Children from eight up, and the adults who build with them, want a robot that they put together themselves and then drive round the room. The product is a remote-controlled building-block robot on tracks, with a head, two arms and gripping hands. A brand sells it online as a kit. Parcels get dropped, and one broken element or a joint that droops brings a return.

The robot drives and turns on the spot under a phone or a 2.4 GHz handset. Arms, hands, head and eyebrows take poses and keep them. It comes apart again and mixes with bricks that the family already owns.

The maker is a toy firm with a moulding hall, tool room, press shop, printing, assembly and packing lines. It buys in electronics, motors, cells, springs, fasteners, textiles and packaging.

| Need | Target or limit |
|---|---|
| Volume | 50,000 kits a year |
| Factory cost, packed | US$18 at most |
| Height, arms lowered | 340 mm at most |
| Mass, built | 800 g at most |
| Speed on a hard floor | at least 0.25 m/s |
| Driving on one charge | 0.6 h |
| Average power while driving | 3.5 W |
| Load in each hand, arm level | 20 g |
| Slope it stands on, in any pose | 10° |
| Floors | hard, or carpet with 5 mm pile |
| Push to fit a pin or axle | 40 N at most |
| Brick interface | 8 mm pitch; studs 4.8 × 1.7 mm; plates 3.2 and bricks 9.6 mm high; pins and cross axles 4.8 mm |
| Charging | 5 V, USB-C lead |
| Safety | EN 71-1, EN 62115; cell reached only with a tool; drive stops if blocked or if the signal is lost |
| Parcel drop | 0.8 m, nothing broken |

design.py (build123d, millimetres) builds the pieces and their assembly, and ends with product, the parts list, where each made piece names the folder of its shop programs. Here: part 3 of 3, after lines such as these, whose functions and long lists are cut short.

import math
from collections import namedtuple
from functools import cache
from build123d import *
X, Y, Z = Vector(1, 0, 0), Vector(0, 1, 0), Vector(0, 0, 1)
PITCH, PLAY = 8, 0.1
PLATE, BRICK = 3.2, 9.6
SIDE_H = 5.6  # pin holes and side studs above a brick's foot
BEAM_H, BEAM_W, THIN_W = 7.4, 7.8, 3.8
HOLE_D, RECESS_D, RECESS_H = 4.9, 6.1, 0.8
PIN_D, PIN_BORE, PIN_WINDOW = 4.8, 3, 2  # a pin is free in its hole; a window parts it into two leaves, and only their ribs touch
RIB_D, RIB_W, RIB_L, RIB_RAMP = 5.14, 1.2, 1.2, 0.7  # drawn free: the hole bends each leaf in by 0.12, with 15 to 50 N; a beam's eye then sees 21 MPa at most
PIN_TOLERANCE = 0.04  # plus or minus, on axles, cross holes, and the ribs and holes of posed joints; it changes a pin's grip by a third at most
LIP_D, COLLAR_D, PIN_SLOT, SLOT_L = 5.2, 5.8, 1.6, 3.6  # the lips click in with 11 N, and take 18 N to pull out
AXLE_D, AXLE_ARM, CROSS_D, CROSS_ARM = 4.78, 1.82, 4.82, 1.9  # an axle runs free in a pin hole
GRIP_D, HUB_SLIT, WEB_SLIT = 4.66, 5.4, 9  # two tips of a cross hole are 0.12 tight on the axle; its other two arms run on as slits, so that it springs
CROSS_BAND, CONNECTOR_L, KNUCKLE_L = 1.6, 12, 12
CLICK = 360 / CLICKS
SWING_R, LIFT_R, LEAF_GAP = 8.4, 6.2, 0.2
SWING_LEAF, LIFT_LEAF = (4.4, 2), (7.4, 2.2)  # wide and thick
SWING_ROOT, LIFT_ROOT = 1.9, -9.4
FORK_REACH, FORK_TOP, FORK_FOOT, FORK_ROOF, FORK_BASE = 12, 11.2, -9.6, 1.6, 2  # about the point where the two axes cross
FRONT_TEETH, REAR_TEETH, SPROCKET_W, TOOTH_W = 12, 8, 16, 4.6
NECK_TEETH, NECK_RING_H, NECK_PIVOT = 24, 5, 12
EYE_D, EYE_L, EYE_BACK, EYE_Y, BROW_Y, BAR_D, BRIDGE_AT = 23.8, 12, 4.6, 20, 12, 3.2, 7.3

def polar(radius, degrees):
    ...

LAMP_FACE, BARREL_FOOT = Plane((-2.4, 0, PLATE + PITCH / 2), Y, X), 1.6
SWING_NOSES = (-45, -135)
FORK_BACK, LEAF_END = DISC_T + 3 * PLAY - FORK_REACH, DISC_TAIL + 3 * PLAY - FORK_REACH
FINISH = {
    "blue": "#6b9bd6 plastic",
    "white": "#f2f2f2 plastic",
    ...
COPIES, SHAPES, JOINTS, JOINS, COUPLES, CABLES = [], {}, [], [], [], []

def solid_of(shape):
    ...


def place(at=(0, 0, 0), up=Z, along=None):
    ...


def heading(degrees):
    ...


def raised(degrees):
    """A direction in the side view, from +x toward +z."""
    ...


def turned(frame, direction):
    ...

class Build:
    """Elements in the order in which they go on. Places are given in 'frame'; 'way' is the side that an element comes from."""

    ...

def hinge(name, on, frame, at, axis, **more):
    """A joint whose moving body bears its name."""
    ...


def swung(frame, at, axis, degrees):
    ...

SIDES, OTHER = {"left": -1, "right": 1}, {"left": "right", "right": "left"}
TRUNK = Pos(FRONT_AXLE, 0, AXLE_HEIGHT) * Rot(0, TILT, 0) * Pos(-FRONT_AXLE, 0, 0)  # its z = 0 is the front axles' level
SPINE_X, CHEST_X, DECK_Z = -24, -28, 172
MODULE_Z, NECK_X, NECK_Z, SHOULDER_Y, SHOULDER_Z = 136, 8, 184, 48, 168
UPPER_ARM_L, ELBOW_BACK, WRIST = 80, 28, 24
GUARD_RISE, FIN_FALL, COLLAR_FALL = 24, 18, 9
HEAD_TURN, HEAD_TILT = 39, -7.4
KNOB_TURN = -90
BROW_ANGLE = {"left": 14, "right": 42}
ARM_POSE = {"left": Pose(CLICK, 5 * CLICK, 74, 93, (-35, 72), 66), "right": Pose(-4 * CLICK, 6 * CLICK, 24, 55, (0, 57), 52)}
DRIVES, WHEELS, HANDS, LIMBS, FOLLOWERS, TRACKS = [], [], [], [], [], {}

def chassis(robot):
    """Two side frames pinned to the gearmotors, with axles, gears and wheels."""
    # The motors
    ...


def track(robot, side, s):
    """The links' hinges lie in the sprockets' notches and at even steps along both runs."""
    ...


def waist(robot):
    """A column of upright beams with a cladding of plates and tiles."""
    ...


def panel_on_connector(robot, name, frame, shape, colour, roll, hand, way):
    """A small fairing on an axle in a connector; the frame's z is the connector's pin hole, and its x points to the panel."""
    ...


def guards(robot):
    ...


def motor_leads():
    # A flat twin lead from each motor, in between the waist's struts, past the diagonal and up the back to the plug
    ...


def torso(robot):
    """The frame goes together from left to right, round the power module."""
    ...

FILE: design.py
def chest(robot):
    def lay(shape, colour, y, z, layer, along=Z):
        robot.put(shape, colour, (CHEST_X - layer * PLATE, y, z), -X, along)

    for s in SIDES.values():
        lay("Plate 4x6", "blue", s * 20, 148, 0)
    lay("Plate 3x3", "blue", 0, 96, 0)
    for z in (112, 136, 160):
        lay("Plate 3x3", "blue", 0, z, 1)
    for z in (108, 124, 140):
        lay("Plate 2x3", "blue", 0, z, 2, Y)
    for s in SIDES.values():
        lay("Plate 3x3", "blue", s * 24, 160, 1)
    for y in (-24, 0, 24):
        lay("Plate 3x3", "blue", y, 160, 2)
    for side, s in SIDES.items():
        out = s * Y
        lay("Curved slope 1x4", "blue", s * 20, 168, 3, out)
        lay("Curved slope 2x4", "blue", s * 20, 156, 3, out)
        lay(f"Shield wedge {side}", "blue", s * 20, 120, 1, -Z)
        lay("Fang slope 1x3", "white", s * 32, 136, 1, -Z)
        robot.put("Plate 2x3", "white", (-28, s * 36, 160), out, Z)
        for z in (160, 168):
            robot.put("Corner slope 1x2", "white", (-28, s * (36 + PLATE), z), out, -X)
        robot.put("Cheese slope 2x1", "white", (-28, s * (36 + PLATE), 152), out, -Z)
    lay("Tile brick 1x1", "blue", 0, 168, 3)
    lay("Tile brick 1x2", "navy", 0, 156, 3)
    lay("Brick 2x3", "blue", 0, 140, 3, Y)
    lay("Tile 2x3", "blue", 0, 140, 6, Y)
    for y in (-8, 0, 8):
        lay("Curved slope 1x4", "blue" if y else "white", y, 116, 3, -Z)
        lay("Curved slope 1x2", "blue" if y else "white", y, 92, 1, -Z)


def deck(robot):
    for y in (-16, -8, 8, 16):
        robot.stud_pin((-16, y, DECK_Z), Z)
        robot.put(*(("Curved slope 1x3", "blue") if abs(y) == 8 else ("Arched slope 1x3", "orange")), (-24, y, DECK_Z), Z, -X)
    robot.put("Thin beam 7", "blue", (-32, 0, DECK_Z + THIN_W / 2 + PLAY))
    for x in (-16, 0):
        robot.long_pin((x, 0, DECK_Z + 4), -Z, Z)
    robot.put("Beam 6", "blue", (SPINE_X, 0, NECK_Z - 4))
    for side, s in SIDES.items():
        robot.stud_pin((0, s * 16, DECK_Z), Z)
        robot.put("Tile 1x2", "blue", (-4, s * 16, DECK_Z))
        robot.put("Thin beam 3", "blue", (-8, s * 8, DECK_Z + THIN_W / 2 + PLAY))
        robot.long_pin((0, s * 8, DECK_Z + 4), -Z, Z)
        robot.put("Cross block", "blue", (0, s * 8, NECK_Z - 4), Z, -X)
        robot.pin((24, s * 20, NECK_Z), s * Y)
        panel_on_connector(robot, f"{side} collar", swung(TRUNK, (24, s * 24, NECK_Z), Y, -COLLAR_FALL) * place(up=s * Y, along=-X), "End connector", "light grey", Z, OTHER[side], s * Y)


def head(robot):
    """The head's frame has the face at x = 0 and the underside at z = 0."""
    neck_pin = robot.pin((NECK_X, 0, NECK_Z), Z)
    turn = swung(TRUNK, (NECK_X, 0, NECK_Z), Z, HEAD_TURN)
    tilt = swung(turn, (0, 0, NECK_PIVOT), X, HEAD_TILT)
    neck = robot.aside("neck", turn, "neck")
    ring = neck.put("Turntable", "grey", (0, 0, PLAY))
    for s in SIDES.values():
        neck.put("Stud pin", "black", (-4, s * 7.6, NECK_PIVOT - 1.3), X)
    neck.frame, neck.body = tilt, "head tilt"
    neck.put("Plate with centre eye", "grey", (0, 0, 0), Z, Y)
    pivot = neck.put("Long friction pin", "black", (-4, 0, 0), X, way=-X, travel=24)
    hinge("neck", "chassis", turn, (0, 0, 0), Z, holds_by=[neck_pin, ring])
    hinge("head tilt", "neck", tilt, (0, 0, 0), X, holds_by=[pivot, ring])
    robot.fit(neck, Z)

    frame = tilt * Pos(-20, 0, SIDE_H)
    skull = robot.aside("head", frame, "head tilt")

    def lay(shape, colour, x, y, plates, along=Y, on=skull):
        on.put(shape, colour, (x, y, plates * PLATE), Z, along)

    for level in (0, 1):
        lay("Plate 1x8", "white", 20, 0, level)
    for s in SIDES.values():
        lay("Side stud plate 2x4", "white", 8, s * 16, 0, -Y)
        lay("Brick 1x2", "grey", 16, s * 28, 2, X)
    lay("Brick 1x6", "grey", 12, 0, 2)
    lay("Brick 1x6", "white", 20, 0, 2)
    lay("Plate 2x8", "grey", 16, 0, 5)
    lay("Brick 1x4", "grey", 12, 0, 6)
    for s in SIDES.values():
        lay("Holed brick 1x1", "grey", 12, s * EYE_Y, 6)
        lay("Brick 1x1", "grey", 12, s * 28, 6)
    lay("Brick 1x8", "white", 20, 0, 6)
    for level in (9, 10):
        lay("Plate 2x8", "grey", 16, 0, level)
    lay("Brick 1x2", "grey", 12, 0, 11)
    lay("Brick 1x8", "white", 20, 0, 11)
    for side, s in SIDES.items():
        lay("Holed brick 1x1", "grey", 12, s * BROW_Y, 11)
        lay("Brick 1x2", "grey", 12, s * 24, 11)
        post = skull.aside(f"{side} temple")
        for shape, level in (("Plate 1x2", 0), ("Brick 1x2", 1), ("Brick 1x2", 4), ("Plate 1x2", 7), ("Plate 1x2", 8), ("Side stud brick 1x2" if s < 0 else "Brick 1x2", 9)):
            lay(shape, "white", 8, s * 36, level, X, post)
        lay("Corner brick", "white", 8, s * 36, 12, s * Y, post)
        skull.fit(post, Z)
        lay("Plate 3x3", "white", 12, s * 12, 14)
        lay("Plate 1x1", "white", 20, s * 28, 14)
    lay("Tile 1x2", "white", 4, 0, 15)
    lay("Plate 2x2", "white", 16, 0, 15)
    for s in SIDES.values():
        lay("Tile 1x3", "white", 4, s * 20, 15)
        lay("Plate 2x2", "white", 16, s * 16, 15)
        lay("Tile 1x2", "white", 16, s * 28, 15, X)
        lay("Tile 2x2", "white", 16, s * 16, 16)
        skull.put("Tile 1x3", "white", (0, s * 20, 2.8), -X, Y)
    skull.put("Plate 1x2", "white", (0, 0, 2.8), -X, Y)
    ear = 9 * PLATE + SIDE_H
    skull.put("Plate 2x2", "white", (8, -40, ear + 4), -Y)
    skull.put("Round tile", "orange", (8, -40 - PLATE, ear - 4), -Y)
    skull.put("Aerial", "white", (8, -40 - 2 * PLATE, ear - 4), -Y, Z)

    eye_z, brow_z = 6 * PLATE + SIDE_H, 11 * PLATE + SIDE_H
    eyes = skull.aside("eyes")
    eyes.put("Eye bridge", "light grey", (8 - BRIDGE_AT, 0, eye_z), Y)
    for s in SIDES.values():
        skull.pin((8, s * EYE_Y, eye_z), -X)
        eyes.put("Eye", "white", (8, s * EYE_Y, eye_z), -X, -s * Y, s * Y)
        eyes.put("Pupil", "grey", (0, s * EYE_Y, eye_z), -X)
    skull.fit(eyes, -X, 20)
    for side, s in SIDES.items():
        axis = skull.put("Long friction pin", "black", (8, s * BROW_Y, brow_z), -X, travel=20)
        skull.put("Sleeve", "grey", (4, s * BROW_Y, brow_z), -X, travel=20)
        brow = skull.aside(f"{side} eyebrow", swung(frame, (-4, s * BROW_Y, brow_z), X, s * BROW_ANGLE[side]), f"{side} eyebrow")
        eye = brow.put("Plate with end eye", "black", (0, 0, 0), Z, s * Y)
        brow.put("Tile 1x4", "orange", (0, s * 12, SIDE_H), Z, Y)
        hinge(brow.body, "head tilt", brow.frame, (0, 0, 0), s * X, holds_by=[axis, eye])
        skull.fit(brow, -X)
    robot.fit(skull, turned(TRUNK.inverse() * frame, Z))


def forearm(upper, side, hand, frame, pose):
    """x runs to the hand and z to the back of the hand; the origin is on the axis of the round tiles."""
    arm = upper.aside(f"{side} forearm", frame, f"{side} elbow")
    base = 4 - SIDE_H  # foot of the top course

    def lay(shape, colour, x, plates, along=X, y=0, way=Z):
        return arm.put(shape, colour, (x, y, base + plates * PLATE), Z, along, way)

    lay("Plate 2x4", "grey", 0, -5)
    lay("Holed brick 1x2 with two holes", "grey", 20, -5, Y)
    lay("Inverted slope", "grey", 16, -5, way=-Z)
    lay("Inverted tile 1x2", "grey", -12, -6, Y, way=-Z)
    lay("Plate 2x5", "blue", -4, -4)
    lay("Plate 2x4", "blue", 0, -3)
    for level in (-2, -1):
        lay("Plate 2x5", "blue", 4, level)
    eye = lay("Eye brick", "blue", -8, 0)
    for s in (1, -1):
        lay("Side stud brick 1x2", "blue", 8, 0, -s * X, s * 4)
    lay("Holed brick 1x2", "blue", 20, 0, Y)
    lay("Plate 2x5", "white", 4, 3)
    lay("Tile 2x2", "blue", 16, 4)
    lay("Tile 1x2", "blue", -12, 4, Y)
    lay("Lamp holder", "blue", 0, 4)
    arm.put("Barrel", "blue", LAMP_FACE.origin + Z * (base + 4 * PLATE), X)
    for s in (1, -1):
        out = s * Y
        arm.put("Plate 2x5", "blue", (4, s * PITCH, 0), out)
        arm.put("Curved slope 2x2", "blue", (16, s * (PITCH + PLATE), 0), out)
        arm.put("Plate 2x2", "blue", (0, s * (PITCH + PLATE), 0), out)
        arm.put("Round tile", "orange", (0, s * (PITCH + 2 * PLATE), 0), out)
        arm.put("Cheese slope 2x1", "blue", (-12, s * (PITCH + PLATE), 0), out, -X)

    thumb_at, across = Vector(WRIST + KNUCKLE_L, hand * 4, base - 5 * PLATE + SIDE_H), -hand * Y
    arm.put("Short knuckle", "grey", thumb_at, Y, -X, X)
    axis = arm.pin(thumb_at + across * 4, across)
    thumb = arm.aside(f"{side} thumb", swung(frame, thumb_at + across * PITCH, Y, pose.thumb), f"{side} thumb")
    root = thumb.put("Thumb beam 3", "black", (0, 0, 0), Y)
    thumb.put("Axle 4", "black", (16, -16, 0), Y, travel=24)
    for s in (1, -1):
        thumb.put("Knob", "black", (16, s * 4.1, 0), s * Y, raised(KNOB_TURN))
    hinge(thumb.body, arm.body, thumb.frame, (0, 0, 0), Y, holds_by=[axis, root])
    arm.fit(thumb, across)
    knuckle_at = Vector(WRIST + KNUCKLE_L, 0, 4)
    wrist = arm.put("Short knuckle", "blue", knuckle_at, Y, -X, X)
    HANDS.append({"on": wrist, "at": tuple((frame * Pos(knuckle_at + (14, 0, -14))).position), "payload_kg": 0.02})
    axis = arm.put("Long friction pin", "black", knuckle_at - Y * 4, Y, way=-Y, travel=20)
    for name, s, length, angle in zip(("long", "short"), (hand, -hand), (4, 3), pose.fingers):
        finger = arm.aside(f"{side} {name} finger", swung(frame, knuckle_at + Y * s * PITCH, Y, angle), f"{side} {name} finger")
        root = finger.put("Finger plate", "black", (0, 0, 0))
        finger.put(f"Curved slope 1x{length}", "black", ((length - 1) * PITCH / 2, 0, SIDE_H))
        hinge(finger.body, arm.body, finger.frame, (0, 0, 0), Y, holds_by=[axis, root])
        arm.fit(finger, s * Y)
    return arm, eye


def fork_limbs(side, fork, frame, disc, wheel):
    """The parts of a shoulder fork that spring: three leaves, each on its wheel, and the two lips of its pin."""

    def limb(name, corners, root, axis, bend, on=None):
        box = [[pick(values) for values in zip(*corners)] for pick in (min, max)]
        LIMBS.append({"name": f"{side} {name}", "of": fork, "box": box, "at": tuple((frame * Pos(root)).position), "axis": tuple(turned(frame, axis)), "range": [0, bend]})
        if on:
            FOLLOWERS.append({"joint": f"{side} {name}", "between": [f"{side} {name}", on], "toward": -1})

    limb("lift leaf", [(LIFT_ROOT + 0.3, LIFT_R - 0.8, -4), (4.2, FORK_TOP - FORK_ROOF - 0.4, 4)], (LIFT_ROOT, LIFT_R + LEAF_GAP + LIFT_LEAF[1] / 2, 0), Z, 3, wheel)
    tip = -FORK_REACH - 2 * PITCH
    for number, (angle, way) in enumerate(zip(SWING_NOSES, (1, -1)), 1):
        root = (*polar(SWING_R + LEAF_GAP + SWING_LEAF[1] / 2, angle), SWING_ROOT)
        limb(f"swing leaf {number}", [(4.2 * way, -4.2, LEAF_END - 0.2), (9.4 * way, -9.4, SWING_ROOT - 0.3)], root, heading(angle - 90), 3, disc)
        limb(f"snap lip {number}", [(0, -3, tip), (3 * way, 3, tip + SLOT_L - 0.4)], (way * PIN_D / 2, 0, tip + SLOT_L), way * Y, 2)

def arm(robot, side, s):
    # The shoulder swings and lifts in clicks, and the arm twists on a friction pin
    pose, out = ARM_POSE[side], s * Y
    swing = swung(TRUNK, (0, s * SHOULDER_Y, SHOULDER_Z), Y, pose.swing)
    lift = swing * Location((0, 0, 0), X, s * pose.lift) * place(up=out, along=-Z)  # x along the arm, z outward
    twist = lift * Rot(s * pose.twist, 0, 0)
    elbow = twist * Pos(UPPER_ARM_L, 0, 0) * Rot(0, 0, s * pose.elbow)

    disc = robot.put("Click disc", "grey", (0, s * (SHOULDER_Y - FORK_REACH + PLAY), SHOULDER_Z), out, -Z)
    block = robot.aside(f"{side} shoulder", swing, f"{side} shoulder swing")
    fork = block.put("Shoulder fork", "blue", (0, 0, 0), out, -s * X)
    link = block.new("Long knuckle", "blue", swing.inverse() * lift * place(up=Y, along=X), f"{side} shoulder lift")
    block.step([link], turned(swing.inverse() * lift, X), 20)
    block.put("Axle 3", "light grey", (-1.5 * PITCH, 0, 0), X, way=-X, travel=28)
    robot.fit(block, out, 24)
    hinge(block.body, "chassis", swing, (0, 0, 0), Y, holds_by=[fork, disc])
    hinge(f"{side} shoulder lift", block.body, swing, (0, 0, 0), s * X, holds_by=[fork, link])
    fork_limbs(side, fork, swing * place(up=out, along=-s * X), disc, link)

    upper = robot.aside(f"{side} upper arm", twist, f"{side} arm twist")

    def lay(shape, colour, x, y, plates, along=X, way=Z):
        return upper.put(shape, colour, (x, s * y, plates * PLATE - SIDE_H), Z, along, way)

    lay("Inverted tile 3x3", "blue", 32, 0, -1)
    for y in (-PITCH, PITCH):
        lay("Brick 1x3", "blue", 32, y, 0)
    socket = lay("Socket brick", "blue", 20, 0, 0)
    lay("Inverted tile 1x3", "blue", 16, 0, -1, Y, -Z)
    for y in (-PITCH, PITCH):
        lay("Brick 1x1", "blue", 16, y, 0)
    upper.put("Beam 7", "blue", (UPPER_ARM_L - 48, 0, 0))
    for x in (32, 48):
        upper.stud_pin((x, 0, 4), Z)
    lay("Plate 2x5", "blue", 32, -4, 3)
    lay("Plate 1x5", "orange", 32, PITCH, 3)
    lay("Plate 3x3", "white", 32, 0, 4)
    lay("Plate 1x3", "white", 48, 0, 4, Y)
    lay("Plate 1x3", "orange", 40, PITCH, 5)
    lay("Plate 2x3", "grey", 32, -4, 5)
    lay("Plate 2x5", "blue", 24, 12, 6)
    lay("Plate 1x5", "blue", 24, 0, 6)
    for way in (1, -1):
        lay("Cap slope 3x1", "blue", 16, PITCH + way * PITCH, 7, way * s * Y)
    for shape, level in (("Plate 1x3", 7), ("Plate 1x3", 8), ("Tile 1x3", 9)):
        lay(shape, "blue", 16, PITCH, level)
    lay("Curved slope 3x2", "blue", 36, PITCH, 7)
    elbow_pin = upper.put("Stiff pin", "grey", (UPPER_ARM_L, 0, 4))
    hinge(upper.body, f"{side} shoulder lift", twist, (KNUCKLE_L, 0, 0), s * X, holds_by=[link, socket])
    lower, eye = forearm(upper, side, s, elbow * Pos(ELBOW_BACK, 0, 4), pose)
    hinge(lower.body, upper.body, elbow, (0, 0, 4), s * Z, holds_by=[elbow_pin, eye])
    upper.fit(lower, Z)
    robot.fit(upper, turned(TRUNK.inverse() * twist, X), 24)


def seated():
    """Every stud, pin and axle is a press fit in the seat that it fills."""
    seats, pairs = {}, set()
    mates = [(c, m, (c.place * Pos(m.point)).position, turned(c.place, m.axis)) for c in COPIES for m in solid_of(c.shape).mates]
    for c, m, point, axis in mates:
        if not m.male:
            seats.setdefault((c.body, m.kind), []).append((c.name, point, axis))
    for c, m, point, axis in mates:
        for name, centre, way in seats.get((c.body, m.kind), []) if m.male else []:
            off = centre - point
            if off.length < 4.2 and name != c.name and abs(axis.dot(way)) > 0.99 and off.cross(axis).length < 0.2 and (m.kind != "stud" or off.length < 1):
                pairs.add((c.name, name))
    return [[a, b, "press"] for a, b in sorted(pairs)]


@cache
def build_robot():
    robot = Build("robot", TRUNK)
    chassis(robot)
    waist(robot)
    torso(robot)
    motor_leads()
    chest(robot)
    deck(robot)
    for side, s in SIDES.items():
        arm(robot, side, s)
    head(robot)
    for side, s in SIDES.items():
        track(robot, side, s)
    guards(robot)
    return robot


def copies(piece):
    return [c.place * solid_of(c.shape) for c in COPIES if c.name.rpartition("-")[0] == piece]


ACETAL = {"pin", "axle", "knuckle", "fork", "link", "gear", "carrier", "pinion", "turntable"}
NYLON = ("Planet", "Ring gear")
MOTOR = "DC motor 130, 3.7 V 12000 rpm, 1.5 A and 3.5 mN m stalled, with knurled shaft and suppression capacitor"
SWITCH = "slide switch OS102011MA1Q, SPDT with detent, 12 V 0.1 A"
BOUGHT = {
    "DC motor": {"bought": MOTOR, "finish": "zinc steel", "material": "steel", "grams": 17},
    "DC motor shaft": {"bought": MOTOR, "finish": "steel", "material": "steel", "grams": 0.9},
    "Motor fuse": {"bought": "PTC resettable fuse 1812, 6 V, holds 0.6 A and trips at 1.2 A at 23 C", "finish": "tin", "material": "PA6"},
    "Lead sleeve": {"bought": "adhesive-lined heat-shrink sleeve 3 to 1, 3 long", "finish": "black rubber", "material": "rubber"},
    "Short screw": {"bought": "TAPPING 2.2x9.5"},
    "Long screw": {"bought": "TAPPING 2.2x19"},
    "Motor socket": {"bought": "JST S2B-PH-K socket, 2 A", "finish": "white plastic", "material": "PA6"},
    "Motor plug": {"bought": "JST PHR-2 plug, 2 A, with moulded grip on a flat twin lead", "finish": "black plastic", "material": "PA6"},
    "Cell socket": {"bought": "JST S3B-PH-K socket, 2 A", "finish": "white plastic", "material": "PA6"},
    "Cell plug": {"bought": "JST PHR-3 plug, 2 A", "finish": "white plastic", "material": "PA6"},
    "Power switch": {"bought": SWITCH, "finish": "zinc steel", "material": "steel", "grams": 0.4},
    "Power switch slider": {"bought": SWITCH, "finish": "black plastic", "material": "PA6"},
    "Cell": {"bought": "lithium polymer cell 802535, 3.7 V 700 mAh, with protection circuit and thermistor", "finish": "aluminium", "grams": 14},
    "Foam pad": {"bought": "self-adhesive foam pad 28 x 18 x 4", "finish": "black foam", "material": "foam"},
}


def material_of(shape):
    return "PA6" if shape in NYLON else "PC-ABS" if shape == "Beam 7" else "acetal (POM)" if ACETAL & set(shape.lower().split()) else "ABS"


def piece_entry(shape, colour):
    if shape == "Board":
        return {"folder": "board", "material": "FR4"}
    return BOUGHT.get(shape) or {"folder": shape.lower().replace(" ", "_"), "material": material_of(shape), "finish": FINISH[colour]}


STOPS = {
    "left shoulder lift": ((-51, "Inverted tile 3x3 blue-1", "Curved slope 4x2 blue-1"), (77, "Plate 2x5 blue-2", "Shoulder fork blue-1")),
    "left arm twist": ((-120.5, "Plate 2x5 blue-2", "Corner slope 1x2 white-2"), (33, "Plate 1x5 blue-1", "Shoulder fork blue-1")),
    "left thumb": ((-41.5, "Thumb beam 3 black-1", "Curved slope 1x3 black-1"), (35.5, "Knob black-2", "Inverted slope grey-1")),
    "left long finger": ((-1.5, "Curved slope 1x4 black-1", "Tile 2x2 blue-1"), (118, "Curved slope 1x4 black-1", "Knob black-2")),
    "left short finger": ((-174.5, "Curved slope 1x3 black-1", "Tile 2x2 blue-1"), (17.5, "Curved slope 1x3 black-1", "Thumb beam 3 black-1")),
    "left elbow": ((-212.5, "Cheese slope 2x1 blue-1", "Beam 7 blue-1"), (26.5, "Cheese slope 2x1 blue-2", "Beam 7 blue-1")),
    "right shoulder lift": ((-70, "Inverted tile 1x3 blue-2", "Beam 5 with cross hole blue-2"), (30.5, "Plate 1x5 blue-2", "Shoulder fork blue-2")),
    "right arm twist": ((-129, "Plate 2x5 blue-9", "Shoulder fork blue-2"), (83, "Plate 1x5 blue-2", "Shoulder fork blue-2")),
    "right thumb": ((-45, "Knob black-4", "Curved slope 1x3 black-2"), (49.5, "Knob black-3", "Inverted slope grey-2")),
    "right long finger": ((-36.5, "Curved slope 1x4 black-2", "Tile 2x2 blue-2"), (74.5, "Curved slope 1x4 black-2", "Knob black-3")),
    "right short finger": ((-159.5, "Curved slope 1x3 black-2", "Tile 2x2 blue-2"), (28, "Curved slope 1x3 black-2", "Thumb beam 3 black-2")),
    "right elbow": ((-174.5, "Cheese slope 2x1 blue-4", "Beam 7 blue-2"), (64.5, "Cheese slope 2x1 blue-3", "Beam 7 blue-2")),
    "head tilt": ((-2, "Plate with centre eye grey-1", "Stud pin black-2"), (17, "Plate with centre eye grey-1", "Stud pin black-1")),
    "left eyebrow": ((-48, "Plate with end eye black-1", "Eye white-1"), (117.5, "Tile 1x4 orange-1", "Tile 1x4 orange-2")),
    "right eyebrow": ((-76, "Plate with end eye black-2", "Eye white-2"), (88.5, "Tile 1x4 orange-2", "Tile 1x4 orange-1")),
}
AFTER = {"left shoulder lift": {"left arm twist": -ARM_POSE["left"].twist}}


def limited(joint):
    name = joint["name"]
    return joint | ({"range": [end[0] for end in STOPS[name]]} if name in STOPS else {}) | ({"after": AFTER[name]} if name in AFTER else {})


def close_fits():
    """The sizes that set the grip: ribs and holes of the posed joints' friction pins, and every axle and cross hole."""
    holders = {name.rpartition("-")[0] for joint in JOINTS for name in joint.get("holds_by", [])}
    sizes = {("pin", True): RIB_D, ("pin", False): HOLE_D, ("axle", True): AXLE_D, ("axle", False): GRIP_D}
    fits = {}
    for piece, (shape, _) in SHAPES.items():
        mates = [m for m in solid_of(shape).mates if m.kind == "axle" or m.kind == "pin" and piece in holders and (m.grip is not None or not m.male)]
        features = [{"at": tuple(m.grip or m.point), "d": sizes[m.kind, m.male], "size": [-PIN_TOLERANCE, PIN_TOLERANCE]} for m in mates]
        if features:
            fits[piece] = {"features": features[:1] if shape.startswith("Axle") else features}
    return fits


DRIVE_UP = {"roll": 160, "neck": -HEAD_TURN, "head tilt": -HEAD_TILT}
REACH = {"left shoulder swing": 2 * CLICK, "left shoulder lift": -2 * CLICK, "left arm twist": -60, "left elbow": -45}
REACH |= {"right shoulder swing": 7 * CLICK, "right shoulder lift": -3 * CLICK, "right arm twist": -15, "right elbow": -10}
GRIP = {"left long finger": 80, "left short finger": -15, "left thumb": -10, "right long finger": 45, "right short finger": 5, "right thumb": -5, "left eyebrow": -35, "right eyebrow": -60, "neck": -75}

if __name__ == "__main__":
    robot = build_robot()
    assembly = Compound(children=[
        *copies("Aerial white"),  # Aerial white
        *copies("Alternating beam 5 blue"),  # Alternating beam 5 blue
        *copies("Alternating beam 7 blue"),  # Alternating beam 7 blue
        *copies("Arched slope 1x3 orange"),  # Arched slope 1x3 orange
        *copies("Axle 2 light grey"),  # Axle 2 light grey
        *copies("Axle 3 light grey"),  # Axle 3 light grey
        *copies("Axle 3 with collar tan"),  # Axle 3 with collar tan
        *copies("Axle 4 black"),  # Axle 4 black
        *copies("Axle 5 black"),  # Axle 5 black
        *copies("Axle 6 with stop black"),  # Axle 6 with stop black
        *copies("Axle pin grey"),  # Axle pin grey
        *copies("Axle pin tan"),  # Axle pin tan
        *copies("Barrel blue"),  # Barrel blue
        *copies("Beam 2 black"),  # Beam 2 black
        *copies("Beam 2 blue"),  # Beam 2 blue
        *copies("Beam 3 black"),  # Beam 3 black
        *copies("Beam 3 blue"),  # Beam 3 blue
        *copies("Beam 3 light grey"),  # Beam 3 light grey
        *copies("Beam 4 black"),  # Beam 4 black
        *copies("Beam 5 blue"),  # Beam 5 blue
        *copies("Beam 5 with cross hole blue"),  # Beam 5 with cross hole blue
        *copies("Beam 6 black"),  # Beam 6 black
        *copies("Beam 6 blue"),  # Beam 6 blue
        *copies("Beam 7 blue"),  # Beam 7 blue
        *copies("Beam 7 light grey"),  # Beam 7 light grey
        *copies("Beam 14 light grey"),  # Beam 14 light grey
        *copies("Bent beam 2x3 black"),  # Bent beam 2x3 black
        *copies("Bent beam 3x5 orange"),  # Bent beam 3x5 orange
        *copies("Board"),  # Board
        *copies("Brick 1x1 blue"),  # Brick 1x1 blue
        *copies("Brick 1x1 grey"),  # Brick 1x1 grey
        *copies("Brick 1x2 grey"),  # Brick 1x2 grey
        *copies("Brick 1x2 light grey"),  # Brick 1x2 light grey
        *copies("Brick 1x2 white"),  # Brick 1x2 white
        *copies("Brick 1x3 blue"),  # Brick 1x3 blue
        *copies("Brick 1x4 grey"),  # Brick 1x4 grey
        *copies("Brick 1x6 grey"),  # Brick 1x6 grey
        *copies("Brick 1x6 white"),  # Brick 1x6 white
        *copies("Brick 1x8 white"),  # Brick 1x8 white
        *copies("Brick 2x3 blue"),  # Brick 2x3 blue
        *copies("Cap slope 3x1 blue"),  # Cap slope 3x1 blue
        *copies("Cell"),  # Cell
        *copies("Cell plug"),  # Cell plug
        *copies("Cell socket"),  # Cell socket
        *copies("Cheek slope 1x2 white"),  # Cheek slope 1x2 white
        *copies("Cheese slope 2x1 blue"),  # Cheese slope 2x1 blue
        *copies("Cheese slope 2x1 white"),  # Cheese slope 2x1 white
        *copies("Click disc grey"),  # Click disc grey
        *copies("Connector blue"),  # Connector blue
        *copies("Corner brick white"),  # Corner brick white
        *copies("Corner slope 1x2 white"),  # Corner slope 1x2 white
        *copies("Cranked beam 3x10 black"),  # Cranked beam 3x10 black
        *copies("Cross block blue"),  # Cross block blue
        *copies("Curved slope 1x2 blue"),  # Curved slope 1x2 blue
        *copies("Curved slope 1x2 white"),  # Curved slope 1x2 white
        *copies("Curved slope 1x3 black"),  # Curved slope 1x3 black
        *copies("Curved slope 1x3 blue"),  # Curved slope 1x3 blue
        *copies("Curved slope 1x4 black"),  # Curved slope 1x4 black
        *copies("Curved slope 1x4 blue"),  # Curved slope 1x4 blue
        *copies("Curved slope 1x4 white"),  # Curved slope 1x4 white
        *copies("Curved slope 2x2 blue"),  # Curved slope 2x2 blue
        *copies("Curved slope 2x4 blue"),  # Curved slope 2x4 blue
        *copies("Curved slope 3x2 blue"),  # Curved slope 3x2 blue
        *copies("Curved slope 4x2 blue"),  # Curved slope 4x2 blue
        *copies("DC motor"),  # DC motor
        *copies("DC motor shaft"),  # DC motor shaft
        *copies("Dish blue"),  # Dish blue
        *copies("End connector blue"),  # End connector blue
        *copies("Eye brick blue"),  # Eye brick blue
        *copies("Eye bridge light grey"),  # Eye bridge light grey
        *copies("Eye white"),  # Eye white
        *copies("Fairing left blue"),  # Fairing left blue
        *copies("Fairing left light grey"),  # Fairing left light grey
        *copies("Fairing right blue"),  # Fairing right blue
        *copies("Fairing right light grey"),  # Fairing right light grey
        *copies("Fang slope 1x3 white"),  # Fang slope 1x3 white
        *copies("Finger plate black"),  # Finger plate black
        *copies("Flank beam 4 blue"),  # Flank beam 4 blue
        *copies("Flank beam 7 blue"),  # Flank beam 7 blue
        *copies("Foam pad"),  # Foam pad
        *copies("Follower gear 24 tan"),  # Follower gear 24 tan
        *copies("Frame 7x9 blue"),  # Frame 7x9 blue
        *copies("Friction pin black"),  # Friction pin black
        *copies("Friction pin navy"),  # Friction pin navy
        *copies("Gear 8 grey"),  # Gear 8 grey
        *copies("Gear 24 grey"),  # Gear 24 grey
        *copies("Grille 1x2 blue"),  # Grille 1x2 blue
        *copies("Holed brick 1x1 grey"),  # Holed brick 1x1 grey
        *copies("Holed brick 1x2 blue"),  # Holed brick 1x2 blue
        *copies("Holed brick 1x2 with two holes grey"),  # Holed brick 1x2 with two holes grey
        *copies("Hub cap black"),  # Hub cap black
        *copies("Inverted slope grey"),  # Inverted slope grey
        *copies("Inverted tile 1x2 grey"),  # Inverted tile 1x2 grey
        *copies("Inverted tile 1x3 blue"),  # Inverted tile 1x3 blue
        *copies("Inverted tile 3x3 blue"),  # Inverted tile 3x3 blue
        *copies("Knob black"),  # Knob black
        *copies("Lamp holder blue"),  # Lamp holder blue
        *copies("Large sprocket blue"),  # Large sprocket blue
        *copies("Lead sleeve"),  # Lead sleeve
        *copies("Long friction pin black"),  # Long friction pin black
        *copies("Long friction pin navy"),  # Long friction pin navy
        *copies("Long knuckle blue"),  # Long knuckle blue
        *copies("Long screw"),  # Long screw
        *copies("Module back light grey"),  # Module back light grey
        *copies("Module front light grey"),  # Module front light grey
        *copies("Motor back cap grey"),  # Motor back cap grey
        *copies("Motor front cap grey"),  # Motor front cap grey
        *copies("Motor fuse"),  # Motor fuse
        *copies("Motor housing grey"),  # Motor housing grey
        *copies("Motor pinion white"),  # Motor pinion white
        *copies("Motor plug"),  # Motor plug
        *copies("Motor socket"),  # Motor socket
        *copies("Output carrier white"),  # Output carrier white
        *copies("Planet white"),  # Planet white
        *copies("Plate 1x1 white"),  # Plate 1x1 white
        *copies("Plate 1x2 light grey"),  # Plate 1x2 light grey
        *copies("Plate 1x2 white"),  # Plate 1x2 white
        *copies("Plate 1x3 blue"),  # Plate 1x3 blue
        *copies("Plate 1x3 orange"),  # Plate 1x3 orange
        *copies("Plate 1x3 white"),  # Plate 1x3 white
        *copies("Plate 1x5 blue"),  # Plate 1x5 blue
        *copies("Plate 1x5 orange"),  # Plate 1x5 orange
        *copies("Plate 1x5 white"),  # Plate 1x5 white
        *copies("Plate 1x8 white"),  # Plate 1x8 white
        *copies("Plate 2x2 blue"),  # Plate 2x2 blue
        *copies("Plate 2x2 white"),  # Plate 2x2 white
        *copies("Plate 2x3 blue"),  # Plate 2x3 blue
        *copies("Plate 2x3 grey"),  # Plate 2x3 grey
        *copies("Plate 2x3 white"),  # Plate 2x3 white
        *copies("Plate 2x4 blue"),  # Plate 2x4 blue
        *copies("Plate 2x4 grey"),  # Plate 2x4 grey
        *copies("Plate 2x5 blue"),  # Plate 2x5 blue
        *copies("Plate 2x5 white"),  # Plate 2x5 white
        *copies("Plate 2x8 grey"),  # Plate 2x8 grey
        *copies("Plate 3x3 blue"),  # Plate 3x3 blue
        *copies("Plate 3x3 white"),  # Plate 3x3 white
        *copies("Plate 4x6 blue"),  # Plate 4x6 blue
        *copies("Plate with centre eye grey"),  # Plate with centre eye grey
        *copies("Plate with end eye black"),  # Plate with end eye black
        *copies("Power switch"),  # Power switch
        *copies("Power switch slider"),  # Power switch slider
        *copies("Pulley black"),  # Pulley black
        *copies("Pupil grey"),  # Pupil grey
        *copies("Rear hub black"),  # Rear hub black
        *copies("Ring gear grey"),  # Ring gear grey
        *copies("Round tile orange"),  # Round tile orange
        *copies("Shield wedge left blue"),  # Shield wedge left blue
        *copies("Shield wedge right blue"),  # Shield wedge right blue
        *copies("Short knuckle blue"),  # Short knuckle blue
        *copies("Short knuckle grey"),  # Short knuckle grey
        *copies("Short screw"),  # Short screw
        *copies("Shoulder fork blue"),  # Shoulder fork blue
        *copies("Side stud brick 1x2 blue"),  # Side stud brick 1x2 blue
        *copies("Side stud brick 1x2 white"),  # Side stud brick 1x2 white
        *copies("Side stud plate 2x4 white"),  # Side stud plate 2x4 white
        *copies("Sleeve blue"),  # Sleeve blue
        *copies("Sleeve grey"),  # Sleeve grey
        *copies("Small sprocket blue"),  # Small sprocket blue
        *copies("Socket brick blue"),  # Socket brick blue
        *copies("Spine beam 13 white"),  # Spine beam 13 white
        *copies("Stiff pin grey"),  # Stiff pin grey
        *copies("Stud pin black"),  # Stud pin black
        *copies("Stud pin light grey"),  # Stud pin light grey
        *copies("Stud pin white"),  # Stud pin white
        *copies("Sun carrier white"),  # Sun carrier white
        *copies("Thin beam 3 blue"),  # Thin beam 3 blue
        *copies("Thin beam 7 blue"),  # Thin beam 7 blue
        *copies("Thumb beam 3 black"),  # Thumb beam 3 black
        *copies("Tile 1x2 blue"),  # Tile 1x2 blue
        *copies("Tile 1x2 light grey"),  # Tile 1x2 light grey
        *copies("Tile 1x2 white"),  # Tile 1x2 white
        *copies("Tile 1x3 blue"),  # Tile 1x3 blue
        *copies("Tile 1x3 white"),  # Tile 1x3 white
        *copies("Tile 1x4 orange"),  # Tile 1x4 orange
        *copies("Tile 1x4 white"),  # Tile 1x4 white
        *copies("Tile 2x2 blue"),  # Tile 2x2 blue
        *copies("Tile 2x2 white"),  # Tile 2x2 white
        *copies("Tile 2x3 blue"),  # Tile 2x3 blue
        *copies("Tile 2x4 white"),  # Tile 2x4 white
        *copies("Tile brick 1x1 blue"),  # Tile brick 1x1 blue
        *copies("Tile brick 1x2 navy"),  # Tile brick 1x2 navy
        *copies("Track guard left blue"),  # Track guard left blue
        *copies("Track guard right blue"),  # Track guard right blue
        *copies("Track link black"),  # Track link black
        *copies("Turntable grey"),  # Turntable grey
        *copies("Vent 1x2 white"),  # Vent 1x2 white
        *copies("Waist beam 5 white"),  # Waist beam 5 white
    ])

    product = {
        "name": "Remote control building block toy robot on tracks",
        "yearly": 50000,
        "pieces": {piece: piece_entry(*made) for piece, made in SHAPES.items()},
        "bodies": {body: [c.name for c in COPIES if c.body == body] for body in ["chassis", *(j["moves"] for j in JOINTS)]},
        # A pin is also held by its snap lips, and every stud, pin and axle is meant to be pulled out again
        "joins": JOINS + seated(),
        "joints": [limited(joint) for joint in JOINTS],
        "stops": [{"joint": name, "at": at, "between": between} for name, ends in STOPS.items() for at, *between in ends],
        "couples": COUPLES + [
            {"follows": front, "drive": rear, "ratio": REAR_TEETH / FRONT_TEETH, "between": [large, small], "belt": link}
            for side, front, large, rear, small in WHEELS for link in TRACKS[side]
        ],
        # Greased gears of 65 to 1, 68 % efficient: 0.05 N m at 0.56 A and 0.09 at the limit; 1100 degrees a second, 0.29 m/s, running free.
        # The firmware is no part of this design; it must ramp the speed over 0.5 s, for outstretched arms with a load, and stop on a lost signal.
        "drives": DRIVES,
        # The sprockets roll on the tracks' lower runs, and only these touch the floor
        "rolls": {"along": [-1, 0, 0], "wheels": [[rear, small] for _, _, _, rear, small in WHEELS]},
        "limbs": LIMBS,
        "followers": FOLLOWERS,
        "tools": HANDS,
        "tolerances": close_fits(),
        # VBUS: 5 V, 0.25 A from the USB-C socket to the charger, which reads the cell's thermistor and lights the red lamp, with the switch off too.
        # VBAT: 3.7 V, 1.8 A from the protected cell, by three leads and its plug.
        # VM: VBAT behind a resettable fuse of 2 A and the power switch's MOSFET, to the motor driver; the switch is the stop, and cuts both drives.
        # +3V0: 20 mA from VBUS or VM through two diodes, to the green lamp and the radio module, which reads VM through a divider.
        # Left and right motor: one bridge of the DRV8833 each, limited to 0.9 A, by a twin lead and a plug. No brakes or encoders.
        # The radio module reads the current at each bridge's sense resistor, and the firmware must cut a blocked drive by it, also at part speed.
        # Behind that, a stalled motor is cut off by the resettable fuse on its end bell, until it has cooled.
        "cables": CABLES,
        # Gearmotors and power module come built from the maker; a track is snapped together as a strip, laid round and closed
        # The leads are soldered on and the gears greased before a gearmotor is closed, which the steps leave out
        "order": robot.steps,
        # Only the tracks are powered: arms, claws, head and eyebrows are moved by hand.
        "show": [
            {"move": DRIVE_UP, "seconds": 1.6},
            {"move": REACH, "seconds": 1.5},
            {"move": GRIP, "seconds": 1.2},
            {"move": dict.fromkeys(DRIVE_UP | REACH | GRIP, 0), "seconds": 1.8},
        ],
        "spec": {"grams": 720, "size": [None, None, 302], "volts": 3.7, "watts": 3.5, "run_hours": 0.6},
    }
